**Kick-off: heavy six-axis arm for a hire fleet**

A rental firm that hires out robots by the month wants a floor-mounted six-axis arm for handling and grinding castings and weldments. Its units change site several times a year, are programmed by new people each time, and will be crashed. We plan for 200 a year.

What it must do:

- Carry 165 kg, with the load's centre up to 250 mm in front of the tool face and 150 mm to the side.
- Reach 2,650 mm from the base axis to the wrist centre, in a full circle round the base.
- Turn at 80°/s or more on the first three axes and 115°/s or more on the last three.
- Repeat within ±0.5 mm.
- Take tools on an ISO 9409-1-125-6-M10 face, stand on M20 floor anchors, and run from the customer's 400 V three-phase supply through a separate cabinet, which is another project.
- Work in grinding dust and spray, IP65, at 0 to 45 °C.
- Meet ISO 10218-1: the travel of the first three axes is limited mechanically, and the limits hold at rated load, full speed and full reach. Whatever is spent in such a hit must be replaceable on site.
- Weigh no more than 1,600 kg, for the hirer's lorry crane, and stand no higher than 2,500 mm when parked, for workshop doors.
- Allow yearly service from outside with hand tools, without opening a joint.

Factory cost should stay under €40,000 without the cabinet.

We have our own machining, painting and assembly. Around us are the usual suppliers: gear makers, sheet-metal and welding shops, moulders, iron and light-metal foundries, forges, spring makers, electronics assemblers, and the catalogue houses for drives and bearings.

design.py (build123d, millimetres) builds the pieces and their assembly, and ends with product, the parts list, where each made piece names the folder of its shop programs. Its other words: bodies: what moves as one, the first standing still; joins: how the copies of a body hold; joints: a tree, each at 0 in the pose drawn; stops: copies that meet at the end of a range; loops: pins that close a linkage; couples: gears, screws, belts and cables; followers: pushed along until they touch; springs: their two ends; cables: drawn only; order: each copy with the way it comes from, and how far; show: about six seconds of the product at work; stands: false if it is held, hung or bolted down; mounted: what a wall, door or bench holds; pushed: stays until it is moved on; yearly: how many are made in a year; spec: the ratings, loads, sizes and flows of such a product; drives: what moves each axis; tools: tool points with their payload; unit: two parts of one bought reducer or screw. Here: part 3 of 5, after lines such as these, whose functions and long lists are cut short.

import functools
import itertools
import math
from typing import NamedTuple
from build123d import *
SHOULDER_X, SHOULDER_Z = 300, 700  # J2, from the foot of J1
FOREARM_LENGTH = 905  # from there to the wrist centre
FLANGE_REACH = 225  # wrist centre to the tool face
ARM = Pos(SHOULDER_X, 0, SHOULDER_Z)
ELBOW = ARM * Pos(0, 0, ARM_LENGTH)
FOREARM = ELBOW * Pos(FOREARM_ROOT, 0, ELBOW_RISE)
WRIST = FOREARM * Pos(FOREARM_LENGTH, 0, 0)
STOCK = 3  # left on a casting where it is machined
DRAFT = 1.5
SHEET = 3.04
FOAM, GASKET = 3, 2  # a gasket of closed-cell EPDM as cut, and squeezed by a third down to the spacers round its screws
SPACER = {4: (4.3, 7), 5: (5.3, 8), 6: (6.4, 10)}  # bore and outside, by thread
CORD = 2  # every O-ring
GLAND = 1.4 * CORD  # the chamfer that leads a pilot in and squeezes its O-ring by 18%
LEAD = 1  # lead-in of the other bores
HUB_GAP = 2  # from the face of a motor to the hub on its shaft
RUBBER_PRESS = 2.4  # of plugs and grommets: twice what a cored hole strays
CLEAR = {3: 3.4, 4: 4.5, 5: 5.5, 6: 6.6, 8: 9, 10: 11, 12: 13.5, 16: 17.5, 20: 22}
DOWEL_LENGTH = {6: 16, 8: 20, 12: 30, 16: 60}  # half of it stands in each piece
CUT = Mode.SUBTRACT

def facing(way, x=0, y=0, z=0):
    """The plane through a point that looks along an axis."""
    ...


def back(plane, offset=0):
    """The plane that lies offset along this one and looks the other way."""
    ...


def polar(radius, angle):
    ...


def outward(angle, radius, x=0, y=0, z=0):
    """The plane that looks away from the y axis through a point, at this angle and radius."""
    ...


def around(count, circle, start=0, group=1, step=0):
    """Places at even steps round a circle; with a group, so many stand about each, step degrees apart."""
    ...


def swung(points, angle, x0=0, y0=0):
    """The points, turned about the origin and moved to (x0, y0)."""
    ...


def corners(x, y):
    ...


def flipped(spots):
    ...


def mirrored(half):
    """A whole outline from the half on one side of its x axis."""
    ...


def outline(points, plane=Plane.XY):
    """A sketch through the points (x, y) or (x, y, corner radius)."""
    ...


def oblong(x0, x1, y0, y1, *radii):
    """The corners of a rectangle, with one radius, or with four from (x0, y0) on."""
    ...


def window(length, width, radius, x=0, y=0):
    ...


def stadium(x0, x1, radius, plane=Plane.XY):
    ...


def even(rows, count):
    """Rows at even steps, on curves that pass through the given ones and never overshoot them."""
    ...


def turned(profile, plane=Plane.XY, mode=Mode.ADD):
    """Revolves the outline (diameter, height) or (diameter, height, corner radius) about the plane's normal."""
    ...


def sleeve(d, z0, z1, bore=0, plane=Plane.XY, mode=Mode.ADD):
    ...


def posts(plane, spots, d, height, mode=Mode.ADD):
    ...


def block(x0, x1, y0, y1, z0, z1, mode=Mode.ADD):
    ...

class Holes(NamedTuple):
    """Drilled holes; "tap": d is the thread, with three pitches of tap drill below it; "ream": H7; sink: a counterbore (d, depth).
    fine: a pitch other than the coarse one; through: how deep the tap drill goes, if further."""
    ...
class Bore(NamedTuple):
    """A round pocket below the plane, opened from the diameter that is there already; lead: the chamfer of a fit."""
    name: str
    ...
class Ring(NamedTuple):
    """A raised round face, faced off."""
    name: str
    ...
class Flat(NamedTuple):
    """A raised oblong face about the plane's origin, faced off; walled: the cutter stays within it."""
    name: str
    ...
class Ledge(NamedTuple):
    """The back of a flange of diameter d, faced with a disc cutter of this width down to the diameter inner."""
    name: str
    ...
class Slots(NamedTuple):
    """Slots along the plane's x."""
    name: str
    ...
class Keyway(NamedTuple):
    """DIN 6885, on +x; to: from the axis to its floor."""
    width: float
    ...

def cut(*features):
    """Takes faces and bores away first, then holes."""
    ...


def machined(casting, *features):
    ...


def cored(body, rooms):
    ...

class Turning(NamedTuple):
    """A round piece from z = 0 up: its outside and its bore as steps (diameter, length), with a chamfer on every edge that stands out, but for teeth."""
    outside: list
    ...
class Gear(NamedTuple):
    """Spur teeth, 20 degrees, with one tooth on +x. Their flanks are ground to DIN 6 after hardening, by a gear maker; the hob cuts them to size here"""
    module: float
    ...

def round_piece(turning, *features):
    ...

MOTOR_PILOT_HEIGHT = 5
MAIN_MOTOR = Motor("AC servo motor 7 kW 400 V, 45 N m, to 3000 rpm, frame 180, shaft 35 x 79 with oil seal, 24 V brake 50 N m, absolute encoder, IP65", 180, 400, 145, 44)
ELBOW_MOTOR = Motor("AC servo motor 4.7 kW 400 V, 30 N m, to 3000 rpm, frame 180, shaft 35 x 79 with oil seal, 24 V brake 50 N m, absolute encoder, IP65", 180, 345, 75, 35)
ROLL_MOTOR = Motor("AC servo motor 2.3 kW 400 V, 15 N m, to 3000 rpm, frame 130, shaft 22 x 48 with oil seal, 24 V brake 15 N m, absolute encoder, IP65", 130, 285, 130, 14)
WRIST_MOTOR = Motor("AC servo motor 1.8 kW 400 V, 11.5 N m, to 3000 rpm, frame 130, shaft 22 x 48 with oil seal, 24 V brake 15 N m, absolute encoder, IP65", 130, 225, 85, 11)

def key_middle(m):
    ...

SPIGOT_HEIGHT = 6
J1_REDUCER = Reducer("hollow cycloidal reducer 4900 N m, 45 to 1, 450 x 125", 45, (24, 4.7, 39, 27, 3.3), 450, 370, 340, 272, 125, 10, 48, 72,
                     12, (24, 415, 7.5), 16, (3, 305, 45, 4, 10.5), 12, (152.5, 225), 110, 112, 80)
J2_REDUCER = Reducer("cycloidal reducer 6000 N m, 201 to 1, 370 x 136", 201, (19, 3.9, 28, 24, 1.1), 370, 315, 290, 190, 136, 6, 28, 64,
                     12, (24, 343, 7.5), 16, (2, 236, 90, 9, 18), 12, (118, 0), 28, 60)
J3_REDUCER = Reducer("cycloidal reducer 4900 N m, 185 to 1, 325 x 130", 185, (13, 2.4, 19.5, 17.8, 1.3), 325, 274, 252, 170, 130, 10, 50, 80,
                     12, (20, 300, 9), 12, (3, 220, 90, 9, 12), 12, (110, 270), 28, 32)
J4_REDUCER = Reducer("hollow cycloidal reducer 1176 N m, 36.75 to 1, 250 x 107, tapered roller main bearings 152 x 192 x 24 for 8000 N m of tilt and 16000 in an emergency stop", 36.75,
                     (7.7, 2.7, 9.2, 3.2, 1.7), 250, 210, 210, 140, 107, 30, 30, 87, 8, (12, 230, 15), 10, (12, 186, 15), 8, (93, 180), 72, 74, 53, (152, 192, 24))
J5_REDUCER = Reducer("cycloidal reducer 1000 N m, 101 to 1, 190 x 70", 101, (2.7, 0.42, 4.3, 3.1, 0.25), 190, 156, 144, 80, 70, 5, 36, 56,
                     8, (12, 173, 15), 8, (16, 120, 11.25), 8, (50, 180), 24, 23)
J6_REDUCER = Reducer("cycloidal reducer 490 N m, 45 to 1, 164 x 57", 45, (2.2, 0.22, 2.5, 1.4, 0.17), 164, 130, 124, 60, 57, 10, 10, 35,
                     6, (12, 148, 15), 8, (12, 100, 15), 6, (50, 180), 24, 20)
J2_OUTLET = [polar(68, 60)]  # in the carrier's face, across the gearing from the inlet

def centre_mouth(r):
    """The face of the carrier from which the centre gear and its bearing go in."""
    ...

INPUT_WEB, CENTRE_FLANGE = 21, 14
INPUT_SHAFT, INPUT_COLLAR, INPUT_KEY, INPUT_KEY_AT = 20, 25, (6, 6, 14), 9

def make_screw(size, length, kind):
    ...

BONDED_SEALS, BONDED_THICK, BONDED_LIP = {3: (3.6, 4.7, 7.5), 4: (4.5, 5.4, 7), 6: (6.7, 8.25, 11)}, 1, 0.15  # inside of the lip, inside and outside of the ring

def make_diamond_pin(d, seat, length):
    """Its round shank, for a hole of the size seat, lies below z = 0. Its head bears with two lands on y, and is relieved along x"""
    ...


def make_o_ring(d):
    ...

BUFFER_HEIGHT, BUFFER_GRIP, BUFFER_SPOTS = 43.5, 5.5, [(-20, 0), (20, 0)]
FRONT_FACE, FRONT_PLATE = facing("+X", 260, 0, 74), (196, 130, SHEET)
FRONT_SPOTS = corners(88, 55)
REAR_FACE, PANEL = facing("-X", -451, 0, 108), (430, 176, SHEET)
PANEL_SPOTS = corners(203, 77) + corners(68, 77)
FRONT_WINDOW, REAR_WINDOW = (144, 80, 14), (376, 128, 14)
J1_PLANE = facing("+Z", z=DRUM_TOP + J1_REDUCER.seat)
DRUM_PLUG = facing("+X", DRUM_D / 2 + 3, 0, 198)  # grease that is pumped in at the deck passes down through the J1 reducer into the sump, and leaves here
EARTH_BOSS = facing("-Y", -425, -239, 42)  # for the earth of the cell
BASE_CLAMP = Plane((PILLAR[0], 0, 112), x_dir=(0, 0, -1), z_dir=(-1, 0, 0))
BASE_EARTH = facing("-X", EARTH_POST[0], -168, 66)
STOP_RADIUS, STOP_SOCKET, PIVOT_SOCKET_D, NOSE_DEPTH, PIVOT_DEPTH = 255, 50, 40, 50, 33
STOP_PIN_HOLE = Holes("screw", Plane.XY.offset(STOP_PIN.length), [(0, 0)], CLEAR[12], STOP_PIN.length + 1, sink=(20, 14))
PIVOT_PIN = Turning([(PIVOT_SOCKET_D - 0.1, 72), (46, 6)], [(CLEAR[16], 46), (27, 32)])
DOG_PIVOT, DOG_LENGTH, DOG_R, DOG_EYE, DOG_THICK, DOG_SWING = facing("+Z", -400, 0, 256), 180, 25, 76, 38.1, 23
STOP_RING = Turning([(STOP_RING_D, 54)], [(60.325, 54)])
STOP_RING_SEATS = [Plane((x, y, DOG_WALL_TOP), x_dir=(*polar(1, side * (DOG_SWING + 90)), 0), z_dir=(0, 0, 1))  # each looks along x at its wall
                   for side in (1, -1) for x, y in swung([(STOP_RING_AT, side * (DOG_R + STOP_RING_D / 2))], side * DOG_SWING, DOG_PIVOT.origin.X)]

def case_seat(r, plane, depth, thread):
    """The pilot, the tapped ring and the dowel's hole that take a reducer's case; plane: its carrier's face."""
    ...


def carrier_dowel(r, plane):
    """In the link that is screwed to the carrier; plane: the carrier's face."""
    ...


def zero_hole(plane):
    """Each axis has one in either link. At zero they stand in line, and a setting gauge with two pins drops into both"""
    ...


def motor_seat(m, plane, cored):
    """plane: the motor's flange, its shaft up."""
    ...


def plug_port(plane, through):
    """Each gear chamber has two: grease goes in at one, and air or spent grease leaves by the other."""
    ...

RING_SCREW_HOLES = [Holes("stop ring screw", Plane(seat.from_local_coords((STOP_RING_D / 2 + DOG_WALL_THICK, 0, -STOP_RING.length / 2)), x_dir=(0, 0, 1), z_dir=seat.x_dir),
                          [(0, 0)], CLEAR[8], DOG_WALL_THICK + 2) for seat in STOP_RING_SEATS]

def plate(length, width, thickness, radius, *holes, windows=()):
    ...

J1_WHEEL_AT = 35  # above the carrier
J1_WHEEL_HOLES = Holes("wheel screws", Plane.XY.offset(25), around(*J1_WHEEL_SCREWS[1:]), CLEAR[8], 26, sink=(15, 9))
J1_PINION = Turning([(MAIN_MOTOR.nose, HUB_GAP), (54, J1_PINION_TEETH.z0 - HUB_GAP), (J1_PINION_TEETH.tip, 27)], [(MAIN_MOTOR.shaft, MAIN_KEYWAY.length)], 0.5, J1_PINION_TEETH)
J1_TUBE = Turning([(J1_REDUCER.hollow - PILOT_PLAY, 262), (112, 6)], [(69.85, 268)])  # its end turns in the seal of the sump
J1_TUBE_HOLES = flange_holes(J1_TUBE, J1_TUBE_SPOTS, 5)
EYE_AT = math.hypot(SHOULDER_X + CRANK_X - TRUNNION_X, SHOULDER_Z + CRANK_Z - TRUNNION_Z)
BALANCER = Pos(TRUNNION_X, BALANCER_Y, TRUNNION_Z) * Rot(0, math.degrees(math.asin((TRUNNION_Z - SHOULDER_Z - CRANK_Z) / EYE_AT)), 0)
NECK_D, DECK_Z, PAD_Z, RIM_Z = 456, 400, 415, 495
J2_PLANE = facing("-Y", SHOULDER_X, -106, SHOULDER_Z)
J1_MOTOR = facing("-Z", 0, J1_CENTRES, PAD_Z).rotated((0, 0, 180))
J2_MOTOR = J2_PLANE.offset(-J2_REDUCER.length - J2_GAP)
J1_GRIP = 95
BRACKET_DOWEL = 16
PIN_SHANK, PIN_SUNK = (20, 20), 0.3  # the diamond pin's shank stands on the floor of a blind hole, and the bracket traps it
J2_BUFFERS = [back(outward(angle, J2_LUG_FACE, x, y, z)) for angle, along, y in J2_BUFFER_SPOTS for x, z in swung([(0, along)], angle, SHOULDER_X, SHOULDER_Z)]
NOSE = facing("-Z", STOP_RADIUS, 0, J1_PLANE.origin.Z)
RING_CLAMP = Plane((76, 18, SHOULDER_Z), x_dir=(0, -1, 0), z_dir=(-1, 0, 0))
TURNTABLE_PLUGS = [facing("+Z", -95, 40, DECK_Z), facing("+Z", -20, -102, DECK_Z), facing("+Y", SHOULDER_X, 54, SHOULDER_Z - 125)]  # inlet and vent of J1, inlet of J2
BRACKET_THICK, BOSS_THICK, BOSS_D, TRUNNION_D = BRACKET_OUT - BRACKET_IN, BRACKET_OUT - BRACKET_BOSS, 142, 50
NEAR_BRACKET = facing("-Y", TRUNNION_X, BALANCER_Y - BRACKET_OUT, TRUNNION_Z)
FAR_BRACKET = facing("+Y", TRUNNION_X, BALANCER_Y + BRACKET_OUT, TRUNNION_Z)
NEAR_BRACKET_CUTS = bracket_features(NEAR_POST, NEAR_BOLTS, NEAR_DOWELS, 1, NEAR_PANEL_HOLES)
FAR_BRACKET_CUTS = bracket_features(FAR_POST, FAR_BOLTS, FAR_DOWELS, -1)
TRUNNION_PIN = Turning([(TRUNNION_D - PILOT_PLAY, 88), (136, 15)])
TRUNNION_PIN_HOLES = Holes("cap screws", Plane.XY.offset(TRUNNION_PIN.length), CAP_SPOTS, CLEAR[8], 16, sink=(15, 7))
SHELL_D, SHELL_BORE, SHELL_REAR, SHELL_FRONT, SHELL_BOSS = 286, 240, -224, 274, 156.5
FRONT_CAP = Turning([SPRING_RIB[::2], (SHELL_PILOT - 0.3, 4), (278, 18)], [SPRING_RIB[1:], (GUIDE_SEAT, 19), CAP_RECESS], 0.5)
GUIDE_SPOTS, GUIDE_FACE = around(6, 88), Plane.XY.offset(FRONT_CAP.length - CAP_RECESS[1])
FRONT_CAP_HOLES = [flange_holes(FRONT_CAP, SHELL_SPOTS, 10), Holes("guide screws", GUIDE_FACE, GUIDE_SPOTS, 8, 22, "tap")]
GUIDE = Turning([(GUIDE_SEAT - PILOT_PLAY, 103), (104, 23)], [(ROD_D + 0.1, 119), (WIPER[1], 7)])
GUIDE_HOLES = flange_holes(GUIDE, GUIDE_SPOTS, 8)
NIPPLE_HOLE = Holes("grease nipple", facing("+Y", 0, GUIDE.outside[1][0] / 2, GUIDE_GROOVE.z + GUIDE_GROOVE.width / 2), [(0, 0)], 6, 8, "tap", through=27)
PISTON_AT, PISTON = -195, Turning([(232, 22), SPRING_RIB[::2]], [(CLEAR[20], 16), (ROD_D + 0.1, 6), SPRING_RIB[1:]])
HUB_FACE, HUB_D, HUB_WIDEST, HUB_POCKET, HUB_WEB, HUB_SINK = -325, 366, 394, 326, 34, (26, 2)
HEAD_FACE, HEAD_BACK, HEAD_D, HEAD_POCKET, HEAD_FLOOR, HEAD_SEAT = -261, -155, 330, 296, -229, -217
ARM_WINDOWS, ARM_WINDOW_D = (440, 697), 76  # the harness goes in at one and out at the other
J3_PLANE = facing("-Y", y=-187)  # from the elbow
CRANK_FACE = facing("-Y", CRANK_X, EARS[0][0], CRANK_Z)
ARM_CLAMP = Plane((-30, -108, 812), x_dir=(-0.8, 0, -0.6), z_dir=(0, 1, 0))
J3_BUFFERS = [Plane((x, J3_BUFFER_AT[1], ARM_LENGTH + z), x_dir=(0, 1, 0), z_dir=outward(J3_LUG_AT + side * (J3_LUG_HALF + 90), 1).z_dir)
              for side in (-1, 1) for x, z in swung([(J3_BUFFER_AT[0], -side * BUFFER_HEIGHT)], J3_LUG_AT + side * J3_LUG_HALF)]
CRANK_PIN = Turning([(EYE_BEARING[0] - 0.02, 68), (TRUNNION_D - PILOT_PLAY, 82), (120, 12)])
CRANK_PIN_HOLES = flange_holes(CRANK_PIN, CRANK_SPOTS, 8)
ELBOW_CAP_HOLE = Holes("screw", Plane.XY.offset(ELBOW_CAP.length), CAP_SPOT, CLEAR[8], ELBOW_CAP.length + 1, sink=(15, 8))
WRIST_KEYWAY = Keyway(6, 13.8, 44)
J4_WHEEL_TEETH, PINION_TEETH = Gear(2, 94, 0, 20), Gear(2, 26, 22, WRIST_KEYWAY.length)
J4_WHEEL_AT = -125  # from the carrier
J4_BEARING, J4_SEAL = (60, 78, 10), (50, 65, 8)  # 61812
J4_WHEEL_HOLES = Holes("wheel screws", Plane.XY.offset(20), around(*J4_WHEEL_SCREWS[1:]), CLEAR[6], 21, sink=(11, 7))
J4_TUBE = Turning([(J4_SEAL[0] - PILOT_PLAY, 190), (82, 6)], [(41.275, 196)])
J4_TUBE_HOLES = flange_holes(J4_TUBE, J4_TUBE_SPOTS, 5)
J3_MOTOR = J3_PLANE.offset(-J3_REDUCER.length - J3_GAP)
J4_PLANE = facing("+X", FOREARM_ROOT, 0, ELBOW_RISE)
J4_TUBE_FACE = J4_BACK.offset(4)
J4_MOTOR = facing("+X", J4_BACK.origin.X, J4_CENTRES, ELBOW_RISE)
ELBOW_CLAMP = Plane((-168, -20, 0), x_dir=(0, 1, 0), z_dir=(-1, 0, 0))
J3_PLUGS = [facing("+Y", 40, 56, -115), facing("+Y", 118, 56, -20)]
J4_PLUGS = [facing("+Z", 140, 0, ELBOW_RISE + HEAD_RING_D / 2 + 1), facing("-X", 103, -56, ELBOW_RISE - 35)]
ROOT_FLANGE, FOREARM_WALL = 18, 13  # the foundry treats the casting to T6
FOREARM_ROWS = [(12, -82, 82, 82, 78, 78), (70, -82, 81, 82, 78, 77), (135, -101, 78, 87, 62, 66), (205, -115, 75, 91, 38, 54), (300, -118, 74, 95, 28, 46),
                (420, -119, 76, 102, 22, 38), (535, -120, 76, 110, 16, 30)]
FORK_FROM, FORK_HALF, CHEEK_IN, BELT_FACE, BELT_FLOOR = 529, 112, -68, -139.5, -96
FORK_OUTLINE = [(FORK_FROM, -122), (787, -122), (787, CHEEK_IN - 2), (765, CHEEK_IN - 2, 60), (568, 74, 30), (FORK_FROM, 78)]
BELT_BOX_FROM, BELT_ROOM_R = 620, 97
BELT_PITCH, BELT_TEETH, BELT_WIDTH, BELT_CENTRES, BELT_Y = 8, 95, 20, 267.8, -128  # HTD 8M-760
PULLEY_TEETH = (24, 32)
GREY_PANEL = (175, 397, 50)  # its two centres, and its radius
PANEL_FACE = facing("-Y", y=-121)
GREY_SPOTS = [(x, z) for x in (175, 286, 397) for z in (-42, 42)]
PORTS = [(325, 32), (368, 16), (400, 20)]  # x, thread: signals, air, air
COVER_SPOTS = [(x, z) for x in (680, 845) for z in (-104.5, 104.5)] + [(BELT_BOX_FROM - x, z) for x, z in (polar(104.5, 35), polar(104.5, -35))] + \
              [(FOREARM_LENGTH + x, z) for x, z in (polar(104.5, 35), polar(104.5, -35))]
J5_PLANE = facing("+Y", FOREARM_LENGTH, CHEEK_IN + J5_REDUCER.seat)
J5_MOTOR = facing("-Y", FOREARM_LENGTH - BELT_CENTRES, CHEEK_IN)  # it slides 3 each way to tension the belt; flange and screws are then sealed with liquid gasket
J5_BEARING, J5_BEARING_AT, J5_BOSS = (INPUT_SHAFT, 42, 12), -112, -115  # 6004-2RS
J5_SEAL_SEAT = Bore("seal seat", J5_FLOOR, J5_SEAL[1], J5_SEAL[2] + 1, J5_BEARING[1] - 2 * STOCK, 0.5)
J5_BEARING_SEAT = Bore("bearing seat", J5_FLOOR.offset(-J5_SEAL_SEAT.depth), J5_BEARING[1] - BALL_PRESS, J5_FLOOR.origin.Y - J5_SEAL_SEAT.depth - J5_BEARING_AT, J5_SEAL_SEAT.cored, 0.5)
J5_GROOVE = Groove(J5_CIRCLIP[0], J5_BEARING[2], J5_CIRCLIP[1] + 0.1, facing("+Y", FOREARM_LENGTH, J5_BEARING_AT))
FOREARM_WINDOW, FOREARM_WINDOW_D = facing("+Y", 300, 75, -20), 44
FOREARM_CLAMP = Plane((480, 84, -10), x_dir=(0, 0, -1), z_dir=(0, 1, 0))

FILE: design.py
J5_PLUGS = [Plane((FOREARM_LENGTH + x, -85, z), x_dir=(0, 1, 0), z_dir=(x, 0, z)) for x, z in (polar(FORK_HALF + 1, 0), polar(FORK_HALF + 1, -60))]

FOREARM_END = [Ring("carrier seat", facing("-X"), J4_REDUCER.carrier, 130), Bore("carrier pilot", facing("-X"), J4_REDUCER.spigot, 8, J4_REDUCER.spigot - 2 * STOCK, GLAND),
               Ledge("washer seat", facing("-X", ROOT_FLANGE), J4_REDUCER.carrier - 2, 162, 6)]
FOREARM_NEAR = [Flat("cover face", facing("-Y", (BELT_BOX_FROM + FOREARM_LENGTH) / 2, BELT_FACE), FOREARM_LENGTH - BELT_BOX_FROM + 2 * FORK_HALF, 2 * FORK_HALF),
                Flat("panel face", facing("-Y", 286, PANEL_FACE.origin.Y), 346, 124), Flat("nut plate seat", J5_MOTOR.offset(CHEEK_IN - BELT_FLOOR), 142, 134, True)]
FOREARM_FAR = [Ring("reducer seat", J5_PLANE.offset(-J5_REDUCER.seat), 196, 146), case_seat(J5_REDUCER, J5_PLANE, 15, 17)[0], J5_SEAL_SEAT, J5_BEARING_SEAT, J5_GROOVE,
               Flat("motor pad", back(J5_MOTOR), 144, 138, True),
               Slots("motor slots", back(J5_MOTOR), WRIST_MOTOR.spots, CLEAR[8], 6, CHEEK_IN - BELT_FLOOR + 1)]
FOREARM_JIG = [Holes("carrier screws", facing("-X"), J4_REDUCER.carrier_spots, CLEAR[10], ROOT_FLANGE + 1), *case_seat(J5_REDUCER, J5_PLANE, 15, 17)[1:],
               carrier_dowel(J4_REDUCER, facing("+X")), zero_hole(facing("+Z", ROOT_FLANGE / 2, 0, J4_REDUCER.carrier / 2 - 1)), zero_hole(outward(90, FORK_HALF, FOREARM_LENGTH, -85)),
               Holes("cover screws", facing("-Y", y=BELT_FACE), COVER_SPOTS, 5, 13, "tap"), Holes("panel screws", PANEL_FACE, GREY_SPOTS, 4, 9, "tap"),
               Holes("clamp screw", FOREARM_CLAMP, [(0, 0)], 6, 12, "tap"), *(plug_port(port, 50) for port in J5_PLUGS)]


def forearm_section(x, near, far, half, r_near, r_far, wall=0):
    """Widest at the parting; both sides lean in from there."""
    near, far, half = near + wall, far - wall, half - wall
    lean = half * math.tan(math.radians(DRAFT))
    return outline(mirrored([(near, 0), (near + lean, half, max(r_near - wall, 6)), (far - lean, half, r_far - wall), (far, 0)]), facing("+X", x))

@functools.cache
def forearm_rooms():
    """The tube with its window and cable way, the motor bay and the belt box."""
    x0, x1, radius = GREY_PANEL
    way = J5_SEAL_SEAT.cored
    with BuildPart() as rooms:
        loft([forearm_section(min(row[0], FORK_FROM - 4), *row[1:], FOREARM_WALL) for row in list(even(FOREARM_ROWS, 12))[1:]])
        extrude(outline(oblong(FORK_FROM - 12, 580, 16 - FORK_HALF, FORK_HALF - 16, 14), facing("+Y", y=-104)), 22)  # cores out the corners behind the belt box
        sleeve(2 * BELT_ROOM_R + 22, -130, BELT_FLOOR + 20, plane=facing("+Y", BELT_BOX_FROM), mode=CUT)
        sleeve(J4_REDUCER.spigot - 2 * STOCK, -STOCK, 65, plane=facing("+X"))
        extrude(stadium(x0, x1, radius - 16, PANEL_FACE.offset(STOCK)), -55)
        sleeve(FOREARM_WINDOW_D, -30, 8, plane=FOREARM_WINDOW)
        extrude(outline(oblong(545, 830, 14 - FORK_HALF, FORK_HALF - 14, 14), facing("+Y", y=CHEEK_IN + STOCK)), 160)
        block(716, 830, CHEEK_IN - 2, CHEEK_IN + 5, 14 - FORK_HALF, FORK_HALF - 14)
        sleeve(204, -10, 10, plane=facing("+Y", FOREARM_LENGTH, CHEEK_IN), mode=CUT)
        extrude(stadium(BELT_BOX_FROM, FOREARM_LENGTH, BELT_ROOM_R, facing("-Y", y=BELT_FLOOR - STOCK)), BELT_FLOOR - BELT_FACE)
        turned([(0, 0), (66, 0), (64, BELT_FLOOR - J5_BOSS), (0, BELT_FLOOR - J5_BOSS)], facing("-Y", FOREARM_LENGTH, BELT_FLOOR), CUT)
        extrude(stadium(-3, 3, WRIST_MOTOR.pilot / 2 + 1, J5_MOTOR.offset(-5)), 40)
        turned([(0, -50), (J5_REDUCER.body - 2 * STOCK, -50), (J5_REDUCER.body - 2 * STOCK, -J5_REDUCER.length - 1), (way, -J5_REDUCER.length - 1), (way, -106), (0, -106)], J5_PLANE)
    return rooms.part


@functools.cache
def forearm_body():
    x0, x1, radius = GREY_PANEL
    with BuildPart() as forearm:
        loft([forearm_section(*row) for row in even(FOREARM_ROWS, 12)])
        turned([(0, -STOCK), (J4_REDUCER.carrier - 2, -STOCK), (J4_REDUCER.carrier - 2, ROOT_FLANGE + STOCK, 2), (0, ROOT_FLANGE + STOCK)], facing("+X"))
        with BuildPart():
            extrude(outline(FORK_OUTLINE), FORK_HALF - 0.5, both=True)
            extrude(outline(oblong(-140, 78, 0.5 - FORK_HALF, FORK_HALF - 0.5, 30), facing("+X", FORK_FROM)), 400, mode=Mode.INTERSECT)
        with BuildPart():
            extrude(stadium(BELT_BOX_FROM, FOREARM_LENGTH, FORK_HALF, facing("-Y", y=CHEEK_IN - 2)), CHEEK_IN - 2 - BELT_FACE + STOCK)
            fillet(edges().group_by(Axis.Y)[-1], 6)
        sleeve(194, -10, STOCK, plane=facing("+Y", FOREARM_LENGTH, CHEEK_IN))
        extrude(stadium(x0, x1, radius + 22, PANEL_FACE.offset(-42)), 42 + STOCK, taper=15)
        turned([(0, 0), (30, 0, 3), (36, -14), (0, -14)], FOREARM_CLAMP)
        for port in J5_PLUGS:
            turned([(0, 0), (19, 0), (22, -8), (0, -8)], port)
    return forearm.part


def forearm_casting():
    return cored(forearm_body(), forearm_rooms())


def make_forearm():
    return machined(forearm_casting(), *FOREARM_END, *FOREARM_NEAR, *FOREARM_FAR, *FOREARM_JIG)


COVER_THICK, COVER_POCKET, COVER_EDGE, COVER_SINK = 10, 6.5, 4, (9.5, 5)
NUT_PLATE = (130, 126, 7.94)


def make_belt_cover():
    with BuildPart() as cover:
        extrude(stadium(BELT_BOX_FROM, FOREARM_LENGTH, FORK_HALF + 1), COVER_THICK)
        fillet(cover.edges().group_by(Axis.Z)[-1], COVER_EDGE)
        extrude(stadium(BELT_BOX_FROM, FOREARM_LENGTH, BELT_ROOM_R), COVER_POCKET, mode=CUT)
        with Locations(Plane.XY.offset(COVER_THICK)), Locations(*COVER_SPOTS):
            CounterBoreHole(CLEAR[5] / 2, COVER_SINK[0] / 2, COVER_SINK[1])
    return cover.part


def stadium_sheet(x0, x1, radius, thickness, holes, opening=0):
    with BuildPart() as sheet:
        extrude(stadium(x0, x1, radius), thickness)
        for spots, d in holes:
            posts(Plane.XY, spots, d, thickness, CUT)
        if opening:
            extrude(stadium(x0, x1, opening), thickness, mode=CUT)
    return sheet.part


def make_cover_gasket():
    return stadium_sheet(BELT_BOX_FROM, FOREARM_LENGTH, FORK_HALF, FOAM, [(COVER_SPOTS, SPACER[5][1])], BELT_ROOM_R)


def make_grey_panel():
    return stadium_sheet(*GREY_PANEL, SHEET, [(GREY_SPOTS, CLEAR[4]), *(([(x, 0)], d + 0.5) for x, d in PORTS)])


def make_grey_panel_gasket():
    return stadium_sheet(*GREY_PANEL, FOAM, [(GREY_SPOTS, SPACER[4][1])], GREY_PANEL[2] - 16)


def make_nut_plate():
    return plate(*NUT_PLATE, 12, (WRIST_MOTOR.spots, 8), ([(0, 0)], 76))


# ---------------------------------------------------------------- J5 belt drive
BELT_BACK, BELT_LAND = 1.554, 0.686  # outside and inside the pitch line
BELT_TOOTH = [(0.958, 3.166), (1.765, 2.614), (2.37, 1.558), (2.9, 0)]
PULLEY_RADII = [teeth * BELT_PITCH / (2 * math.pi) for teeth in PULLEY_TEETH]
BELT_SLANT = math.asin((PULLEY_RADII[0] - PULLEY_RADII[1]) / BELT_CENTRES)


def on_belt(s, h):
    """The point s along the belt from the top of the motor's pulley, and h outside its pitch line."""
    (r1, r2), a = PULLEY_RADII, BELT_SLANT
    run, wrap = BELT_CENTRES * math.cos(a), r2 * (math.pi - 2 * a)
    if s < run:
        return (r1 + h) * math.sin(a) + s * math.cos(a), (r1 + h) * math.cos(a) - s * math.sin(a)
    if s < run + wrap:
        t = math.pi / 2 - a - (s - run) / r2
        return BELT_CENTRES + (r2 + h) * math.cos(t), (r2 + h) * math.sin(t)
    if s < 2 * run + wrap:
        s -= run + wrap
        return BELT_CENTRES + (r2 + h) * math.sin(a) - s * math.cos(a), -(r2 + h) * math.cos(a) - s * math.sin(a)
    t = a - math.pi / 2 - (s - 2 * run - wrap) / r1
    return (r1 + h) * math.cos(t), (r1 + h) * math.sin(t)


def make_belt():
    half = [(u, -BELT_LAND - depth) for u, depth in BELT_TOOTH]
    inside = [on_belt((k + 0.5) * BELT_PITCH + u, h) for k in range(BELT_TEETH) for u, h in [(-u, h) for u, h in half[::-1]] + half]
    r1, r2 = (r + BELT_BACK for r in PULLEY_RADII)
    top = [on_belt(0, BELT_BACK), on_belt(BELT_CENTRES * math.cos(BELT_SLANT), BELT_BACK)]
    low = flipped(top)
    with BuildPart() as belt:
        with BuildSketch():
            with BuildLine():
                Line(*top)
                ThreePointArc(top[1], (BELT_CENTRES + r2, 0), low[1])
                Line(*low)
                ThreePointArc(low[0], (-r1, 0), top[0])
            make_face()
            Polygon(*inside[::-1], align=None, mode=CUT)
        extrude(amount=BELT_WIDTH / 2, both=True)
    return belt.part


@functools.cache
def make_pulley(which, bore, hub, hub_length, seat):
    """Bored and keyed: its hub starts on z = 0, and the washer of the shaft's end screw lies at the height seat. Only the motor's has flanges, so the belt slides onto the other."""
    teeth, tip = PULLEY_TEETH[which], 2 * (PULLEY_RADII[which] - BELT_LAND) - 0.2
    z0, z1 = hub_length + 1.5, hub_length + BELT_WIDTH + 3.5
    x, y = on_belt(BELT_PITCH * (BELT_TEETH - 3.5 if which == 0 else 40.5), 0)
    groove = [(0.5, 3.3), (-1.7, 2.65), (-2.9, 1.95), (-3.5, 1)]
    with BuildPart() as pulley:
        nose = [(WRIST_MOTOR.nose, 0), (WRIST_MOTOR.nose, HUB_GAP), (hub, HUB_GAP)] if which == 0 else [(hub, 0)]
        turned([(bore, 0), *nose, (hub, z0), (tip, z0), (tip, z1), (32, z1), (32, seat), (bore, seat)])
        with BuildSketch(Plane.XY.offset(z0)):
            with PolarLocations(tip / 2, teeth, math.degrees(math.atan2(y, x - which * BELT_CENTRES))):
                Polygon(*mirrored(groove), align=None)
        extrude(amount=z1 - z0, dir=(0, 0, 1), mode=CUT)
        if which == 0:
            for z in (z0 - 1.5, z1):
                sleeve(tip + 10, z, z + 1.5, 32)
        cut(Keyway(6, bore / 2 + 2.8, seat))
    return pulley.part


# ================================================================ Wrist housing, drawn from the wrist centre
SKIRT_D, SKIRT_FROM, SKIRT_BORE, WRIST_PLATE = 216, CHEEK_IN + 4, 196, 18
J6_WHEEL_TEETH, J6_KEYWAY = Gear(2, 52, 0, 20), Keyway(6, 12.8, 20)
J6_WHEEL = Turning([(J6_WHEEL_TEETH.tip, 20)], [(INPUT_SHAFT, 20)], 0.5, J6_WHEEL_TEETH)
J6_CENTRES = PINION_TEETH.module * (J6_WHEEL_TEETH.teeth + PINION_TEETH.teeth) / 2
FLANGE_THICK = 20
J6_PLANE = facing("+X", FLANGE_REACH - FLANGE_THICK)
J6_MOTOR = facing("+X", 92, J6_CENTRES)
J6_COLLAR = 7
WRIST_SEAT = facing("+Y", y=J5_PLANE.origin.Y)
WRIST_SINK = (15, 9)
J6_PLUGS = [facing("+Z", 132, 50, 57), facing("-Z", 132, 50, -57)]

WRIST_NEAR = [Bore("carrier seat", back(WRIST_SEAT, -STOCK), J5_REDUCER.carrier + 6, STOCK, J5_REDUCER.spigot - 2 * STOCK),
              Bore("carrier pilot", back(WRIST_SEAT), J5_REDUCER.spigot, WRIST_PLATE + 1, J5_REDUCER.spigot - 2 * STOCK, LEAD), carrier_dowel(J5_REDUCER, WRIST_SEAT)]
WRIST_FAR = [Holes("carrier screws", WRIST_SEAT.offset(WRIST_PLATE), J5_REDUCER.carrier_spots, CLEAR[8], WRIST_PLATE + 1, sink=WRIST_SINK)]
WRIST_FRONT = [Ring("reducer seat", J6_PLANE.offset(-J6_REDUCER.seat), 168, 120), *case_seat(J6_REDUCER, J6_PLANE, 23, 12)]
J6_PAD = 132  # square: it leaves 8 of land round the O-ring
WRIST_REAR = [Flat("motor pad", Plane(J6_MOTOR.origin, x_dir=(0, 0, 1), z_dir=(-1, 0, 0)), J6_PAD, J6_PAD), *motor_seat(WRIST_MOTOR, J6_MOTOR, 66)]
SKIRT_HOLE = Holes("seal check", outward(-25, 107.3, y=-55), [(0, 0)], 6, 11, "tap")  # with its screw out, it shows whether the J5 reducer's seal leaks
WRIST_JIG = [*(plug_port(port, 42) for port in J6_PLUGS), SKIRT_HOLE, Holes("dress pack", facing("+Z", 108, 100, 83), [(0, 0)], 8, 12, "tap"),
             zero_hole(outward(90, SKIRT_D / 2 + 1, y=-6)), zero_hole(facing("-Z", 162, 0, -82))]


@functools.cache
def wrist_rooms():
    floor, chamber = WRIST_SEAT.origin.Y - STOCK, J6_REDUCER.body - 2 * STOCK
    with BuildPart() as rooms:
        turned([(0, SKIRT_FROM - 30), (SKIRT_BORE + 2, SKIRT_FROM - 30), (SKIRT_BORE - 2, floor, 4), (J5_REDUCER.spigot - 2 * STOCK, floor), (J5_REDUCER.spigot - 2 * STOCK, 10), (0, 10)], facing("+Y"))
        turned([(0, 107), (40, 107), (40, 118), (114, 118, 2), (114, 146), (chamber, 147), (chamber, 175), (0, 175)], facing("+X"))
        turned([(0, -STOCK), (66, -STOCK), (66, 55, 3), (22, 55), (22, 63, 4), (0, 63)], J6_MOTOR)
    return rooms.part


@functools.cache
def wrist_body():
    seat, top = J6_PLANE.origin.X - J6_REDUCER.seat, WRIST_SEAT.origin.Y + WRIST_PLATE
    with BuildPart() as wrist:
        turned([(0, SKIRT_FROM), (SKIRT_D - 2, SKIRT_FROM, 2), (SKIRT_D + 2, top, 8), (0, top)], facing("+Y"))
        turned([(0, 96), (122, 96), (130, 120), (146, 145), (162, 154, 6), (166, seat + STOCK), (0, seat + STOCK)], facing("+X"))
        extrude(outline(mirrored([(-30, 78, 20), (20, 88, 60), (J6_CENTRES + J6_PAD / 2 + 1, 80, 22)]), facing("+X", J6_MOTOR.origin.X + 2)), 28)
        extrude(outline(mirrored([(-6, 70), (top, 70)]), facing("+X", 70)), 30)
        extrude(outline(window(J6_PAD, J6_PAD, 16), J6_MOTOR.offset(-STOCK)), 10)
        block(60, J6_MOTOR.origin.X + 2, top, J6_CENTRES - J6_PAD / 2, -75, 75, CUT)
        turned([(0, 10), (102, 10), (98, 70, 16), (0, 70)], J6_MOTOR)
        for port in J6_PLUGS:
            turned([(0, 0), (22, 0), (26, -22), (0, -22)], port)
    return wrist.part


def wrist_casting():
    return cored(wrist_body(), wrist_rooms())


def make_wrist_housing():
    return machined(wrist_casting(), *WRIST_NEAR, *WRIST_FAR, *WRIST_FRONT, *WRIST_REAR, *WRIST_JIG)


def make_j6_wheel():
    return round_piece(J6_WHEEL, J6_KEYWAY)


# The tool face is ISO 9409-1-125-6-M10: pilot 80 H7, dowel 10 H7.
TOOL_FLANGE = Turning([(160, FLANGE_THICK)], [(J6_REDUCER.spigot, FLANGE_THICK - 8), (80, 8)], 0.8)
TOOL_FACE = Plane.XY.offset(FLANGE_THICK)
TOOL_FLANGE_HOLES = [Holes("carrier screws", TOOL_FACE, J6_REDUCER.carrier_spots, CLEAR[8], FLANGE_THICK + 1, sink=(15, 9)),
                     Holes("tool screws", TOOL_FACE, around(6, 125), 10, FLANGE_THICK + 3, "tap"), Holes("tool dowel", TOOL_FACE, [(0, 62.5)], 10, FLANGE_THICK + 1, "ream"),
                     Holes("carrier dowel", TOOL_FACE, J6_REDUCER.dowel_spots[1:], J6_REDUCER.dowel, FLANGE_THICK + 1, "ream")]
FLANGE_ZERO = zero_hole(facing("-Y", 0, -TOOL_FLANGE.outside[0][0] / 2, FLANGE_THICK / 2))


def make_tool_flange():
    return round_piece(TOOL_FLANGE, *TOOL_FLANGE_HOLES, FLANGE_ZERO)


# ================================================================ Connector panel and service board
PANEL_PLANE = REAR_FACE.offset(GASKET)
PANEL_FRONT = PANEL_PLANE.offset(SHEET)
CONNECTOR_AT, CONNECTOR_CUT, CONNECTOR_DEPTH = [(-108, 38), (-108, -38)], (112, 36, 3), 18  # power, signals: size 24 B bulkhead housings
CONNECTOR_FLANGE, CONNECTOR_HOLES = (140, 43, 4), corners(65, 16)
CONNECTOR_GASKET = 1.5
CONNECTOR_SEAT = PANEL_FRONT.offset(CONNECTOR_GASKET - 0.25)  # squeezed 17%
CONNECTOR_SPOTS = [(x + u, y + v) for x, y in CONNECTOR_AT for u, v in CONNECTOR_HOLES]
AIR_INLETS, PANEL_EARTH = [(5, -42), (57, -42)], (-42, 0)  # a finger has room all round each inlet
BUTTON_SPOTS, BUTTON_D = [(x, y) for y in (-2, 24, 50) for x in (166, 128)], 16
BOARD, BOARD_AT, STANDOFF = (120, 84, 1.6), (40, 20), 12
BOARD_SPOTS = corners(55, 37)
STANDOFF_SPOTS = swung(BOARD_SPOTS, 0, *BOARD_AT)
BOARD_PLANE = back(PANEL_PLANE, -STANDOFF).shift_origin(PANEL_PLANE.from_local_coords((*BOARD_AT, -STANDOFF)))
CELL, CELL_SPOTS = (14.5, 50.5), [(110, -42), (160, -42)]  # the cells are changed from outside, under screw caps
HOLDER_D, HOLDER_FLANGE, HOLDER_NOSE, HOLDER_TAIL, CELL_TOP = 20, 3, 11, 44, 9.5
BOARD_PLUGS = {"signal": (30, 27), "power": (-22, -33), "buttons": (32, -33), "cell 1": (-14, 37), "cell 2": (-4, 29)}
CLIP_BAND, CLIP_LEG = 15, 2.2
# Each lead's diameter and its place in the bundle: motor power and encoder of J1 to J6, then the user's signals and two air lines
POWER_LEADS = [(14, 22.5, 9), (14, -3, -23), (12, 10, -10.5), (10, 0, 16.2), (10, 5.3, 0), (10, -5.3, 0)]
ENCODER_LEADS = [(7, 22, -4), (7, 19.5, -17), (7, 14.5, 2), (7, -14.5, -1), (7, 0, 7.2), (7, 0, -7.2)]
USER_LEADS = [(7, -8.2, 8.5), (8, 8.5, 9.2), (8, -8.5, -9.2)]
EARTH_LEAD = (5, -11, 16)  # of the lower arm, the one link without a motor to earth it
ALL_LEADS, WRIST_LEADS = POWER_LEADS + ENCODER_LEADS + USER_LEADS + [EARTH_LEAD], POWER_LEADS[4:] + ENCODER_LEADS[4:]


def make_connector_panel():
    holes = [(PANEL_SPOTS + [PANEL_EARTH], CLEAR[6]), (CONNECTOR_SPOTS, CLEAR[4]), (STANDOFF_SPOTS, CLEAR[3]), (BUTTON_SPOTS, BUTTON_D + 0.2), (CELL_SPOTS, HOLDER_D + 0.5),
             *(([spot], d + 0.5) for spot, (_, d) in zip(AIR_INLETS, PORTS[1:]))]
    return plate(*PANEL, 8, *holes, windows=[window(*CONNECTOR_CUT, *spot) for spot in CONNECTOR_AT])


def make_panel_gasket():
    return plate(*PANEL[:2], FOAM, 8, (PANEL_SPOTS, SPACER[6][1]), windows=[window(*REAR_WINDOW)])


def make_service_board():
    return plate(*BOARD, 3, (BOARD_SPOTS, 3.2))


@functools.cache
def make_connector():
    with BuildPart() as connector:
        extrude(outline(window(*CONNECTOR_FLANGE)), 4)
        extrude(outline(window(120, 43, 6)), 28)
        extrude(outline(window(112, 36, 3), Plane.XY.offset(14)), 14, mode=CUT)
        extrude(outline(window(110, 34, 3)), -CONNECTOR_DEPTH)
        with Locations((0, -23.5, 22)):  # the latch
            Box(104, 5, 14)
        posts(Plane.XY, CONNECTOR_HOLES, CLEAR[4], 4, CUT)
    return connector.part


@functools.cache
def make_connector_gasket():
    return plate(*CONNECTOR_FLANGE[:2], CONNECTOR_GASKET, CONNECTOR_FLANGE[2], (CONNECTOR_HOLES, CLEAR[4]), windows=[window(*CONNECTOR_CUT)])


@functools.cache
def make_port(d, bore=0):
    """A sealed bulkhead socket, or with a bore an air coupling; its head lies on the panel."""
    with BuildPart() as port:
        turned([(bore, -18), (d, -18), (d, 0), (d + 4, 0), (d + 4, 2), (d + 2, 3), (d - 4, 3), (d - 4, -8), (bore, -8)])
    return port.part


@functools.cache
def make_hexagon(bore, flats, height):
    """A thin nut, or a standoff."""
    with BuildPart() as hexagon:
        with BuildSketch():
            RegularPolygon(flats / 2, 6, major_radius=False)
            Circle(bore / 2, mode=CUT)
        extrude(amount=height)
    return hexagon.part


@functools.cache
def make_button_body():
    with BuildPart() as body:
        turned([(0, -26), (14, -26), (14, -15), (BUTTON_D, -15), (BUTTON_D, 0), (18, 0), (18, 1.2), (16.4, 2), (12.2, 2), (12.2, -3), (0, -3)])
        with Locations((-4, 0, -29.5), (4, 0, -29.5)):
            Box(0.5, 2.8, 7)
    return body.part


@functools.cache
def make_cell_holder():
    """Its flange lies on the panel; the spring contact in its floor is drawn pressed flat"""
    bore, floor = CELL[0] + 0.1, CELL_TOP - CELL[1]
    with BuildPart() as holder:
        turned([(0, -HOLDER_TAIL), (HOLDER_D - 2, -HOLDER_TAIL), (HOLDER_D - 2, -16), (HOLDER_D, -16), (HOLDER_D, 0), (HOLDER_D + 6, 0), (HOLDER_D + 6, HOLDER_FLANGE),
                (HOLDER_D, HOLDER_FLANGE), (HOLDER_D, HOLDER_NOSE), (bore, HOLDER_NOSE), (bore, floor), (0, floor)])
        with Locations((-4, 0, -HOLDER_TAIL - 3.5), (4, 0, -HOLDER_TAIL - 3.5)):
            Box(0.5, 2.8, 7)
    return holder.part


@functools.cache
def make_cell_cap():
    top = HOLDER_NOSE + 5
    with BuildPart() as cap:
        turned([(HOLDER_D, HOLDER_FLANGE), (HOLDER_D + 6, HOLDER_FLANGE), (HOLDER_D + 6, top, 2), (0, top), (0, CELL_TOP), (6, CELL_TOP), (6, HOLDER_NOSE + 1), (HOLDER_D, HOLDER_NOSE + 1)])
    return cap.part


def clip_centre(d):
    return Vector(d / 2 + 10, 0, d / 2 + 2.8)


@functools.cache
def make_clip(d):
    """A rubber-lined P-clip: its screw on the z axis, the bundle along y."""
    centre = clip_centre(d)
    with BuildPart() as clip:
        sleeve(d + 5.6, -CLIP_BAND / 2, CLIP_BAND / 2, d, facing("+Y", *centre))
        extrude(outline(oblong(-7.5, centre.X - 1, 0.5 - CLIP_BAND / 2, CLIP_BAND / 2 - 0.5, 5, 1, 1, 5)), CLIP_LEG)
        posts(Plane.XY, [(0, 0)], 6.4, CLIP_LEG, CUT)
    return clip.part


def make_cable_seal(d, leads, side=1):
    """Pushed into a bore d, it grips each lead and keeps the inside dry; side -1: the leads run into its head."""
    with BuildPart() as seal:
        turned([(0, -16), (d - 2, -16), (d + RUBBER_PRESS, -12), (d + RUBBER_PRESS, 0), (d + 10, 0), (d + 10, 3, 2), (0, 3)])
        for lead, u, v in leads:
            posts(Plane.XY.offset(-16), [(u, side * v)], lead, 19, CUT)
    return seal.part


@functools.cache
def make_grommet(d):
    """Pushed into a cored hole d."""
    with BuildPart() as grommet:
        turned([(d - 8, -10), (d - 1, -10), (d + RUBBER_PRESS, -7), (d + RUBBER_PRESS, 2), (d + 10, 2), (d + 10, 5, 2), (d - 8, 5, 2.5)])
    return grommet.part


# ================================================================ Where everything goes
HERE = Location()


def at(link, plane, spots=((0, 0),), z=0):
    return [link * plane.location * Pos(x, y, z) for x, y in spots]


def on(link, holes, grip=0):
    """The places of the screws in these holes: grip above their mouth, or on the floor of their counterbore."""
    return at(link, holes.plane, holes.spots, grip - (holes.sink[1] if holes.sink else 0))


def named(features, name):
    return next(feature for feature in features if feature.name == name)


REDUCERS = [J1_REDUCER, J2_REDUCER, J3_REDUCER, J4_REDUCER, J5_REDUCER, J6_REDUCER]
MOTORS = [MAIN_MOTOR, MAIN_MOTOR, ELBOW_MOTOR, ROLL_MOTOR, WRIST_MOTOR, WRIST_MOTOR]
LINKS = [HERE, HERE, ELBOW, ELBOW, FOREARM, WRIST]  # what carries each drive
J1, J2, J3, J4, J5, J6 = CARRIERS = [link * plane.location for link, plane in zip(LINKS, (J1_PLANE, J2_PLANE, J3_PLANE, J4_PLANE, J5_PLANE, J6_PLANE))]
M1, M2, M3, M4, M5, M6 = FLANGES = [link * plane.location for link, plane in zip(LINKS, (J1_MOTOR, J2_MOTOR, J3_MOTOR, J4_MOTOR, J5_MOTOR, J6_MOTOR))]
HALF_TOOTH = 180 / PINION_TEETH.teeth
R1, R2, R3, R4, R5, R6 = ROTORS = [flange * Rot(0, 0, turn) for flange, turn in zip(FLANGES, (90, 0, 0, HALF_TOOTH, 0, HALF_TOOTH))]  # each pinion turns a gap to its wheel
OVER = Rot(180, 0, 0)
SHOULDER = Pos(0, 0, MOTOR_PILOT_HEIGHT)  # of a motor's shaft
J5_COLLAR, J5_STUB, J6_STUB = 18, 32, 19
MOTOR_PULLEY, INPUT_PULLEY = (0, WRIST_MOTOR.shaft, 42, 42.5, WRIST_KEYWAY.length), (1, INPUT_SHAFT, 26, 3.5, 21)
J1_WHEEL_PLACE, J4_WHEEL_PLACE = J1 * Pos(0, 0, J1_WHEEL_AT), J4 * Pos(0, 0, J4_WHEEL_AT) * OVER
J6_WHEEL_PLACE = J6 * Pos(0, 0, -J6_REDUCER.length - J6_COLLAR) * OVER
INPUT_PULLEY_PLACE = FOREARM * facing("-Y", FOREARM_LENGTH, J5_BEARING_AT).location
J5_BEARING_PLACE, J5_NOSE_PLACE = FOREARM * J5_GROOVE.plane.location, J5 * Pos(0, 0, J5_REDUCER.stack[0] + 0.5)
J1_CENTRE_PLACE, J4_CENTRE_PLACE = (carrier * centre_mouth(r).location * OVER for carrier, r in ((J1, J1_REDUCER), (J4, J4_REDUCER)))
INPUT_ENDS = [INPUT_PULLEY_PLACE * Pos(0, 0, INPUT_PULLEY[4]), J6_WHEEL_PLACE * Pos(0, 0, J6_WHEEL.length)]
WRIST_ENDS = [rotor * SHOULDER * Pos(0, 0, WRIST_KEYWAY.length) for rotor in (R4, R5, R6)]
J1_END = R1 * SHOULDER * Pos(0, 0, J1_PINION.length)
WASHERS = {6: (6.4, 12, 1.6), 8: (8.4, 28, 4), 10: (10.5, 20, 2), 12: (13, 46, 6)}
AXIAL = BALANCER * facing("+X").location
EYE = BALANCER * facing("-Y", EYE_AT).location
BRACKETS = [NEAR_BRACKET.location, FAR_BRACKET.location]
BUFFERS = [seat.location for seat in J2_BUFFERS] + [ARM * seat.location for seat in J3_BUFFERS]
STOP_PIN_PLACE, PIVOT_PLACE = NOSE.offset(-NOSE_DEPTH).location, DOG_PIVOT.offset(-PIVOT_DEPTH).location
STOP_RINGS = [seat.offset(-STOP_RING.length).location for seat in STOP_RING_SEATS]
HOLDERS = at(HERE, PANEL_FRONT, CELL_SPOTS)
BRACKET_SEATS = [(bracket * Pos(0, 0, -BRACKET_THICK), *map(Vector, named(cuts[1], "dowels").spots)) for bracket, cuts in zip(BRACKETS, (NEAR_BRACKET_CUTS, FAR_BRACKET_CUTS))]
BRACKET_DOWELS = [seat * Pos(dowel) * Pos(0, 0, -DOWEL_LENGTH[BRACKET_DOWEL] / 2) for seat, dowel, _ in BRACKET_SEATS]
BRACKET_PINS = [seat * Plane(pin - (0, 0, PIN_SUNK), x_dir=pin - dowel, z_dir=(0, 0, 1)).location for seat, dowel, pin in BRACKET_SEATS]  # each is relieved toward its bracket's dowel
J4_WASHERS = at(J4, Plane.XY, J4_REDUCER.carrier_spots, ROOT_FLANGE)
CLIPS = [RING_CLAMP.location, ARM * ARM_CLAMP.location, ELBOW * ELBOW_CLAMP.location, FOREARM * FOREARM_CLAMP.location, BASE_CLAMP.location]
TRUNK_CLIP, WRIST_CLIP, BASE_CLIP = 50, 25, 65

COVER_PLANE, GREY_PLANE = facing("-Y", y=BELT_FACE - GASKET), PANEL_FACE.offset(GASKET)
PORT_PLACES = [at(FOREARM, GREY_PLANE, [(x, 0)], SHEET) + at(HERE, PANEL_FRONT, inlets) for (x, _), inlets in zip(PORTS, ([], AIR_INLETS[:1], AIR_INLETS[1:]))]
NUT, BEHIND = 4, Pos(0, 0, -SHEET) * OVER  # a thin nut's height, and its place behind a panel
PLUGS = [*(port.location for port in TURNTABLE_PLUGS), *at(J2, Plane.XY, J2_OUTLET, SPIGOT_HEIGHT),
         *(link * port.location for link, ports in ((ELBOW, J3_PLUGS + J4_PLUGS), (FOREARM, J5_PLUGS), (WRIST, J6_PLUGS), (HERE, [DRUM_PLUG])) for port in ports)]
SEALED = {4: at(HERE, CONNECTOR_SEAT, CONNECTOR_SPOTS, 4), 3: at(HERE, PANEL_FRONT, STANDOFF_SPOTS), 6: at(HERE, PANEL_FRONT, [PANEL_EARTH])}  # screws that pass through the panel
PANEL_STUD = SEALED[6][0] * BEHIND
GROMMETS = [ARM * facing("+Y", 0, y, z).location for z, y in zip(ARM_WINDOWS, (-148, -149.8))]


def flange_on(turning):
    """Lays the underside of a turned piece's flange on z = 0."""
    return Pos(0, 0, turning.outside[-1][1] - turning.length)


def key_place(m):
    return Pos(m.shaft / 2 - m.key_depth, 0, key_middle(m))


def input_key_place(r, collar, stub):
    return Pos(INPUT_SHAFT / 2 - 3.5, 0, INPUT_KEY_AT - r.length - collar - stub)


def case_screws(n, length):
    r = REDUCERS[n - 1]
    return r.case_screw, length, at(CARRIERS[n - 1], Plane.XY, r.case_spots, -r.flange_top)


def carrier_screws(n, length, grip):
    r = REDUCERS[n - 1]
    return r.carrier_screw, length, at(CARRIERS[n - 1], Plane.XY, r.carrier_spots, grip)


def motor_screws(n, length):
    m = MOTORS[n - 1]
    return m.screw, length, at(FLANGES[n - 1], back(Plane.XY), m.spots, m.flange)


def above(places, z):
    return [place * Pos(0, 0, z) for place in places]


TUBE_PLACES = [Pos(0, 0, PAD_Z) * flange_on(J1_TUBE), ELBOW * J4_TUBE_FACE.location * flange_on(J4_TUBE)]
TRUNNION_PLACES = [bracket * flange_on(TRUNNION_PIN) for bracket in BRACKETS]
CRANK_PLACE = ARM * CRANK_FACE.location * flange_on(CRANK_PIN)
FRONT_CAP_PLACE = AXIAL * Pos(0, 0, SHELL_FRONT) * flange_on(FRONT_CAP)
GUIDE_PLACE = FRONT_CAP_PLACE * GUIDE_FACE.location * flange_on(GUIDE)
NIPPLE_PLACE = GUIDE_PLACE * NIPPLE_HOLE.plane.location
ELBOW_CAP_PLACE = J3 * Pos(0, 0, SPIGOT_HEIGHT)
SCREWS = {  # thread, length, places; ISO 4762, class 12.9 in zinc flake on reducers, stops and piston. All, and the eye's stud, are set with thread locker
    "J1 case screw": case_screws(1, 45), "J1 carrier screw": carrier_screws(1, 120, J1_GRIP), "J1 motor screw": motor_screws(1, 35),
    "J2 case screw": case_screws(2, 55), "J2 carrier screw": carrier_screws(2, 55, HUB_WEB - HUB_SINK[1]), "J2 motor screw": motor_screws(2, 35),
    "J3 case screw": case_screws(3, 50), "J3 carrier screw": carrier_screws(3, 45, J3_PLANE.origin.Y - HEAD_SEAT), "J3 motor screw": motor_screws(3, 35),
    "J4 case screw": case_screws(4, 70), "J4 carrier screw": carrier_screws(4, 35, ROOT_FLANGE + WASHERS[10][2]), "J4 motor screw": motor_screws(4, 25),
    "J5 case screw": case_screws(5, 35), "J5 carrier screw": carrier_screws(5, 20, WRIST_PLATE - WRIST_SINK[1]), "J5 motor screw": motor_screws(5, 50),
    "J6 case screw": case_screws(6, 35), "J6 carrier screw": (8, 20, on(J6, TOOL_FLANGE_HOLES[0])), "J6 motor screw": motor_screws(6, 25),
    "J1 wheel screw": (8, 25, on(J1_WHEEL_PLACE, J1_WHEEL_HOLES)), "J4 wheel screw": (6, 25, on(J4_WHEEL_PLACE, J4_WHEEL_HOLES)),
    "J1 tube screw": (5, 16, on(TUBE_PLACES[0], J1_TUBE_HOLES)), "J4 tube screw": (5, 12, on(TUBE_PLACES[1], J4_TUBE_HOLES)),
    "J1 pinion screw": (12, 30, above([J1_END], WASHERS[12][2])),
    "Input gear screw": (12, 45, above([R2, R3], MAIN_MOTOR.shaft_length + INPUT_WEB)),
    "Shaft end screw": (8, 20, above(WRIST_ENDS + INPUT_ENDS, WASHERS[8][2])),
    "Near bracket screw": (16, 50, on(BRACKETS[0], named(NEAR_BRACKET_CUTS[1], "post screws"))),
    "Far bracket screw": (16, 50, on(BRACKETS[1], named(FAR_BRACKET_CUTS[1], "post screws"))),
    "Near trunnion screw": (8, 20, on(TRUNNION_PLACES[0], TRUNNION_PIN_HOLES)), "Far trunnion screw": (8, 20, on(TRUNNION_PLACES[1], TRUNNION_PIN_HOLES)),
    "Crank cap screw": (8, 25, on(CRANK_PLACE, CRANK_PIN_HOLES)),
    "Balancer cap screw": (10, 35, on(FRONT_CAP_PLACE, FRONT_CAP_HOLES[0])), "Guide screw": (8, 35, on(GUIDE_PLACE, GUIDE_HOLES)),
    "Piston screw": (20, 50, [AXIAL * Pos(0, 0, PISTON_AT) * OVER]),
    "Stop screw": (12, 100, on(STOP_PIN_PLACE, STOP_PIN_HOLE)), "Pivot screw": (16, 70, above([PIVOT_PLACE], PIVOT_PIN.bore[0][1])),
    "Stop ring screw": (8, 55, [place for holes in RING_SCREW_HOLES for place in on(HERE, holes)]),
    "Buffer screw": (6, 16, [place for seat in BUFFERS for place in at(seat, Plane.XY, BUFFER_SPOTS, BUFFER_GRIP)]),
    "Skirt screw": (6, 8, on(WRIST, SKIRT_HOLE)),
    "Elbow cap screw": (8, 40, on(ELBOW_CAP_PLACE, ELBOW_CAP_HOLE)),
    "Belt cover screw": (5, 16, at(FOREARM, COVER_PLANE, COVER_SPOTS, COVER_THICK - COVER_SINK[1])),
    "Panel screw": (6, 12, at(HERE, PANEL_FRONT, PANEL_SPOTS)), "Connector screw": (4, 16, above(SEALED[4], BONDED_THICK)),
    "Standoff screw": (3, 8, above(SEALED[3], BONDED_THICK)), "Board screw": (3, 8, at(HERE, BOARD_PLANE, BOARD_SPOTS, BOARD[2])),
    "Earth screw": (10, 16, at(HERE, EARTH_BOSS, z=WASHERS[10][2])), "Clip screw": (6, 12, above(CLIPS, CLIP_LEG)),
    "Base earth screw": (6, 12, at(HERE, BASE_EARTH, z=WASHERS[6][2])), "Panel earth screw": (6, 16, above(SEALED[6], BONDED_THICK)),
    "Front plate screw": (5, 12, at(HERE, FRONT_FACE, FRONT_SPOTS, GASKET + SHEET)), "Grey panel screw": (4, 12, at(FOREARM, GREY_PLANE, GREY_SPOTS, SHEET))}
BUTTON_HEADS = ("Front plate screw", "Grey panel screw")  # ISO 7380
O_RINGS = {  # the bore that each seals, and its places
    "J1 case O-ring": (J1_REDUCER.body, above([J1], -J1_REDUCER.seat)), "J1 carrier O-ring": (J1_REDUCER.spigot, [J1 * OVER]),
    "J1 tube O-ring": (J1_REDUCER.hollow, [Pos(0, 0, PAD_Z)]), "J2 case O-ring": (J2_REDUCER.body, above([J2], -J2_REDUCER.seat)),
    "J3 case O-ring": (J3_REDUCER.body, above([J3], -J3_REDUCER.seat)), "J4 case O-ring": (J4_REDUCER.body, above([J4], -J4_REDUCER.seat)),
    "J4 carrier O-ring": (J4_REDUCER.spigot, [J4 * OVER]), "J4 tube O-ring": (J4_SEAL[0], at(ELBOW, J4_TUBE_FACE)),
    "J5 case O-ring": (J5_REDUCER.body, above([J5], -J5_REDUCER.seat)), "J6 case O-ring": (J6_REDUCER.body, above([J6], -J6_REDUCER.seat)),
    "Large motor O-ring": (MAIN_MOTOR.pilot, [flange * OVER for flange in (M1, M2, M3)]), "Small motor O-ring": (WRIST_MOTOR.pilot, [flange * OVER for flange in (M4, M6)])}


def screw_kind(name):
    return "ISO7380" if name in BUTTON_HEADS else "ISO4762"


def screws(name):
    size, length, places = SCREWS[name]
    return [place * make_screw(size, length, screw_kind(name)) for place in places]


def o_rings(name):
    d, mouths = O_RINGS[name]
    return [place * make_o_ring(d) for place in above(mouths, -0.41 * CORD)]


def dowel_places(n):
    """That of the case, then that of the carrier. Each has its head in the reducer and its relief toward the axis: the pilot centres, and the pin only clocks."""
    r = REDUCERS[n - 1]
    return [CARRIERS[n - 1] * Pos(*r.dowel_spots[0], -r.seat), CARRIERS[n - 1] * Pos(*r.dowel_spots[1]) * Rot(0, 0, r.carrier_pin[1]) * OVER]


def dowels(n):
    d = REDUCERS[n - 1].dowel
    return [place * make_diamond_pin(d, d, DOWEL_LENGTH[d] / 2) for place in dowel_places(n)]


def point(place):
    return [round(v, 3) for v in place.position]


def way(place, local=(0, 0, 1)):
    return [round(v, 6) for v in (place * Pos(*local)).position - place.position]


# ---------------------------------------------------------------- The trunk of the harness: body, place and heading
X, Y, Z = (1, 0, 0), (0, 1, 0), (0, 0, 1)
CLIP_AT = [point(place * Pos(clip_centre(d))) for place, d in zip(CLIPS, (TRUNK_CLIP,) * 3 + (WRIST_CLIP, BASE_CLIP))]
ROOT, _, LINE = FOREARM.position
LOW_WINDOW, HIGH_WINDOW = (SHOULDER_Z + z for z in ARM_WINDOWS)
LOOP_X, _, LOOP_Z = CLIP_AT[4]
LOOP_R, EXIT = 168, (FOREARM * FOREARM_WINDOW.location).position
# A bight across the box lets the panel come out 250. The leads bear 180 degrees of twist a metre: they lie once round the drum, so that 1.5 m take up the turn of J1,
# and double back in the forearm, so that 1 m takes that of J4
BIGHT_R, BIGHT_Y = 50, 70
BIGHT = [((LOOP_X - 2 * BIGHT_R, 0), Y), ((LOOP_X - 2 * BIGHT_R, BIGHT_Y), Y), ((LOOP_X - BIGHT_R, BIGHT_Y + BIGHT_R), X), *(((LOOP_X, y), (0, -1, 0)) for y in (BIGHT_Y, 12, -12))]
ROUND_DRUM = [((-205, -88), X), ((0, -LOOP_R), X), ((LOOP_R, 0), Y), ((0, LOOP_R), (-1, 0, 0)), ((-155, 78), (0, -1, 0)), ((-78, 0), X)]
UP_J1 = [*(("base", (*spot, LOOP_Z), heading) for spot, heading in BIGHT + ROUND_DRUM), ("base", (0, 0, 148), Z), ("turntable", (0, 0, 430), Z)]
PAST_J2 = [("turntable", CLIP_AT[0], Z), ("turntable", (-5, 55, 1060), (-0.1, 0.25, 1)), ("lower arm", (100, 95, 1375), (1, -0.2, 0.1)), ("lower arm", (255, -15, 1240), (0.5, -0.6, -0.7)),
           ("lower arm", (SHOULDER_X, -110, LOW_WINDOW), (0, -1, 0)), ("lower arm", (SHOULDER_X, -148, LOW_WINDOW), (0, -1, 0)), ("lower arm", (SHOULDER_X, -214, LOW_WINDOW + 70), Z),
           ("lower arm", (SHOULDER_X, -212, HIGH_WINDOW - 68), Z), ("lower arm", (SHOULDER_X, -146, HIGH_WINDOW), Y)]
PAST_J3 = [("lower arm", CLIP_AT[1], way(CLIPS[1], Y)), ("lower arm", (120, 40, 1522), (-0.6, 0.8, -0.1)), ("lower arm", (-45, 215, 1607), (-0.2, 0, 1)),
           ("elbow", (45, 90, 1742), (0.6, -0.7, 0.5)), ("elbow", CLIP_AT[2], Z)]
THROUGH_J4 = [("elbow", (184, 8, 2001), (0.68, 0, 0.73)), ("elbow", (355, 0, LINE), X), ("elbow", (385, 0, LINE), X), ("forearm", (ROOT + 25, 0, LINE), X),
              ("forearm", (ROOT + 450, -15, LINE + 52), X), ("forearm", (ROOT + 502, -15, LINE), (0, 0, -1)), ("forearm", (ROOT + 450, -15, LINE - 52), (-1, 0, 0))]
